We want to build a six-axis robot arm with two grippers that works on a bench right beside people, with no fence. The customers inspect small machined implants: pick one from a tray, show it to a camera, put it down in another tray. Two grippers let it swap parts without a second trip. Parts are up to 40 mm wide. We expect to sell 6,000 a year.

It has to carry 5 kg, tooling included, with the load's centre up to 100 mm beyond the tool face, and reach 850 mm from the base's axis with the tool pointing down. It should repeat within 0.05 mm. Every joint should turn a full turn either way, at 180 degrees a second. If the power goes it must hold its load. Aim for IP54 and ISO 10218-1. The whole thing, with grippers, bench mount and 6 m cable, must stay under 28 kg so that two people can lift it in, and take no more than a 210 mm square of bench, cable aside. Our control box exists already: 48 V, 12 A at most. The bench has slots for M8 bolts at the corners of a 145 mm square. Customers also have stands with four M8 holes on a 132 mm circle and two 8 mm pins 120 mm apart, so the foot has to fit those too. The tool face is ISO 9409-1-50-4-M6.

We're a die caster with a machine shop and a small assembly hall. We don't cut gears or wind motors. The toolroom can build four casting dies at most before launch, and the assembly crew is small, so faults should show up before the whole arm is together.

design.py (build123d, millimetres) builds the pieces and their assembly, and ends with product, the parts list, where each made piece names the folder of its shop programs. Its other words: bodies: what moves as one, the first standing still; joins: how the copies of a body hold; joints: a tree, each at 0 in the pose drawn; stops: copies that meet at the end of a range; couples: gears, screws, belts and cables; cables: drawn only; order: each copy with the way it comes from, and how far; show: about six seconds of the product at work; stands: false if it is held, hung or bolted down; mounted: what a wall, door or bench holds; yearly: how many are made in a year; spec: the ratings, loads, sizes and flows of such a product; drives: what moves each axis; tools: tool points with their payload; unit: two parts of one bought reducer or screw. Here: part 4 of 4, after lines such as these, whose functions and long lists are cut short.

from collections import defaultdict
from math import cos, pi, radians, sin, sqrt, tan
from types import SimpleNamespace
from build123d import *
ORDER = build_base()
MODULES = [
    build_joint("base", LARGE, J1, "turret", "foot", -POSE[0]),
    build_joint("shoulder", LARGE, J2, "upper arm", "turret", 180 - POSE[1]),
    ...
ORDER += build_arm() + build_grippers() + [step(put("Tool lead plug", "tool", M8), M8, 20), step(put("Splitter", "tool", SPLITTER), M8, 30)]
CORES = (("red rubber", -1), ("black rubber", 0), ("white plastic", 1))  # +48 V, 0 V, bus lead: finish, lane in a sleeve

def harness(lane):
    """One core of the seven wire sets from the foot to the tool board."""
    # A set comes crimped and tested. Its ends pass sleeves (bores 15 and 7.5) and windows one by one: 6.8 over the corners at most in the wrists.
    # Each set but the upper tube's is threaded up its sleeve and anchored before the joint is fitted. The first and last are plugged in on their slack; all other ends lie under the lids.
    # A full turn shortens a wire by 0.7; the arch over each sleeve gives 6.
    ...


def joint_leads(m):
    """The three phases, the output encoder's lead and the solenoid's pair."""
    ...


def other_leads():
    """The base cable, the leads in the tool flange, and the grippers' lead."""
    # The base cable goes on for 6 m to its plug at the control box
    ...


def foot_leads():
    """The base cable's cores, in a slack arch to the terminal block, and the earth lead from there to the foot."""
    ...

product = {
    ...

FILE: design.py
    # Rails. 48 V, limited to 12 A in the control box, by the base cable to the foot's terminal block, then red and black from board to board,
    #   on tabs of two widths so that they can't be swapped: 1.3 mm2 up to wrist 1, then 0.5 mm2 behind a 7 A fuse at each small board's inlet.
    #   The tool board has a 2.5 A fuse. Each drive board has a 51 V clamp diode, and the cable's earth core is screwed to the foot.
    #   Each drive board steps it down to 12 V (gate drivers, solenoid; 0.3 A) and 3.3 V (controller, encoders, bus; 0.1 A).
    #   The tool board has the same two converters for its controller and bridges, and a third (24 V, 3.5 A, self-limiting) for the M8 connector alone, so that a short there
    #   leaves the 3.3 V up. Both grippers may move at once (2 A, for a stroke of 0.4 s); the processor shuts it down at once over 2.5 A, and after a second over 1.5 A.
    #   The connector's two outputs are clamped, current-limited switches with freewheel diodes, and its RS-485 pins bear 70 V.
    # Bus. The white lead beside the 48 V pair holds the twisted RS-485 pair and the 48 V stop line, on the three poles of each link plug.
    #   The pair has a TVS array at every link plug (-7 to 12 V), and the tool's pair one of 24 V at its plug.
    # Motors. Each has a three-phase bridge on its joint's board and three leads to the 15 A motor plug: 12 A rms at peak torque in large joints, 3.2 A in small ones.
    #   Their ripple, 7.2 and 1.9 A, goes into hybrid polymer capacitors good for 9 and 3 A, with a ceramic one at each half bridge.
    #   A large bridge loses 3.4 W at rated torque, which the copper planes and two pads lead into the housing's bosses.
    #   Each phase's shunt has its own pair of sense tracks to a differential amplifier, so no drop in the 0 V plane is read as current.
    # Brakes. Each solenoid has a low-side switch with a diode on that board, and a pair to the brake plug. Without power its 0.4 N spring drops the pin into the star.
    #   The motor first backs the star off the pin. The coil then has 48 V for 60 ms (0.67 A; 1.7 N over the 3 mm gap, 1.2 N hot), and holds on 12 V (2.2 N).
    #   The star slips between two oiled, keyed bronze washers at 2 x (0.10 to 0.15) x 400 N x 15 mm (small: 100 N, 8.5 mm): 121 to 182 and 17 to 26 N m at the joint.
    #   The shim under the circlip sets it to 150 and 22 N m; each 0.1 of it is 7 and 9%.
    #   With the gear's friction, less what the rotor's inertia takes, a stop from full speed puts 160 and 28 N m on gears good for 204 and 36.
    # Encoders. The motor's sensor is soldered under the board; the output reader's four-core lead rises through the gear's slot and the housing to the encoder plug.
    #   Joint and control box both store which turn an axis is on; if that or the angle differs at power-up, the arm waits for the operator.
    # Force sensor. Twelve gauges make six bridges, which the tool board's converter reads at once, 500 times a second. Grippers: 24 V and RS-485 by the M8 lead and its splitter.
    # Stop. Buttons, safety relay, contactor and braking resistor (on the arm's side of the contactor) are in the control box and pendant.
    #   A stop first slows the arm under power; then the relay opens the stop line and the 48 V. Without mains both open at once.
    #   On each board the stop line holds on a transistor that feeds gate drivers and solenoid, so these lose their 12 V whatever processor and turning motors do.
    #   The solenoid's low side and its 48 V pulse are driven from that same 12 V.
    # There is no fan.
    "cables": [
        *({"d": d, "finish": finish, "through": stations} for finish, lane in CORES for d, stations in harness(lane)),
        *(lead for m in MODULES for lead in joint_leads(m)),
        *other_leads(),
        *foot_leads(),
    ],
    "order": ORDER,
    "show": [
        {"move": {"base": -18, "shoulder": -14, "elbow": -27, "wrist 1": -41, "wrist 3": 18, "gripper 1 jaw a": 15}, "seconds": 1.3},
        {"move": {"gripper 1 jaw a": -6}, "seconds": 0.4},
        {"move": {"base": 0, "shoulder": 0, "elbow": 0, "wrist 1": 0, "wrist 3": 0}, "seconds": 1},
        {"move": {"base": 60, "shoulder": 12, "elbow": 10, "wrist 1": -30, "wrist 2": 60, "wrist 3": -90}, "seconds": 1.3},
        {"move": {"wrist 3": 90, "gripper 2 jaw a": 15}, "seconds": 1.6},
        {"move": {"base": -50, "shoulder": -8, "elbow": -35, "wrist 1": -43, "wrist 2": 0, "wrist 3": 0, "gripper 2 jaw a": 0}, "seconds": 1.6},
        {"move": {"gripper 1 jaw a": 10}, "seconds": 0.4},
    ],
    "stands": False,
    "mounted": ["Bench plate-1"],
    "spec": {
        "grams": 24800,
        "volts": 48,
        "watts": 570,
        "ip": 54,
        "mates": [["Tool flange-1", "PCD 50"], ["Foot-1", "PCD 132"]],
    },
}
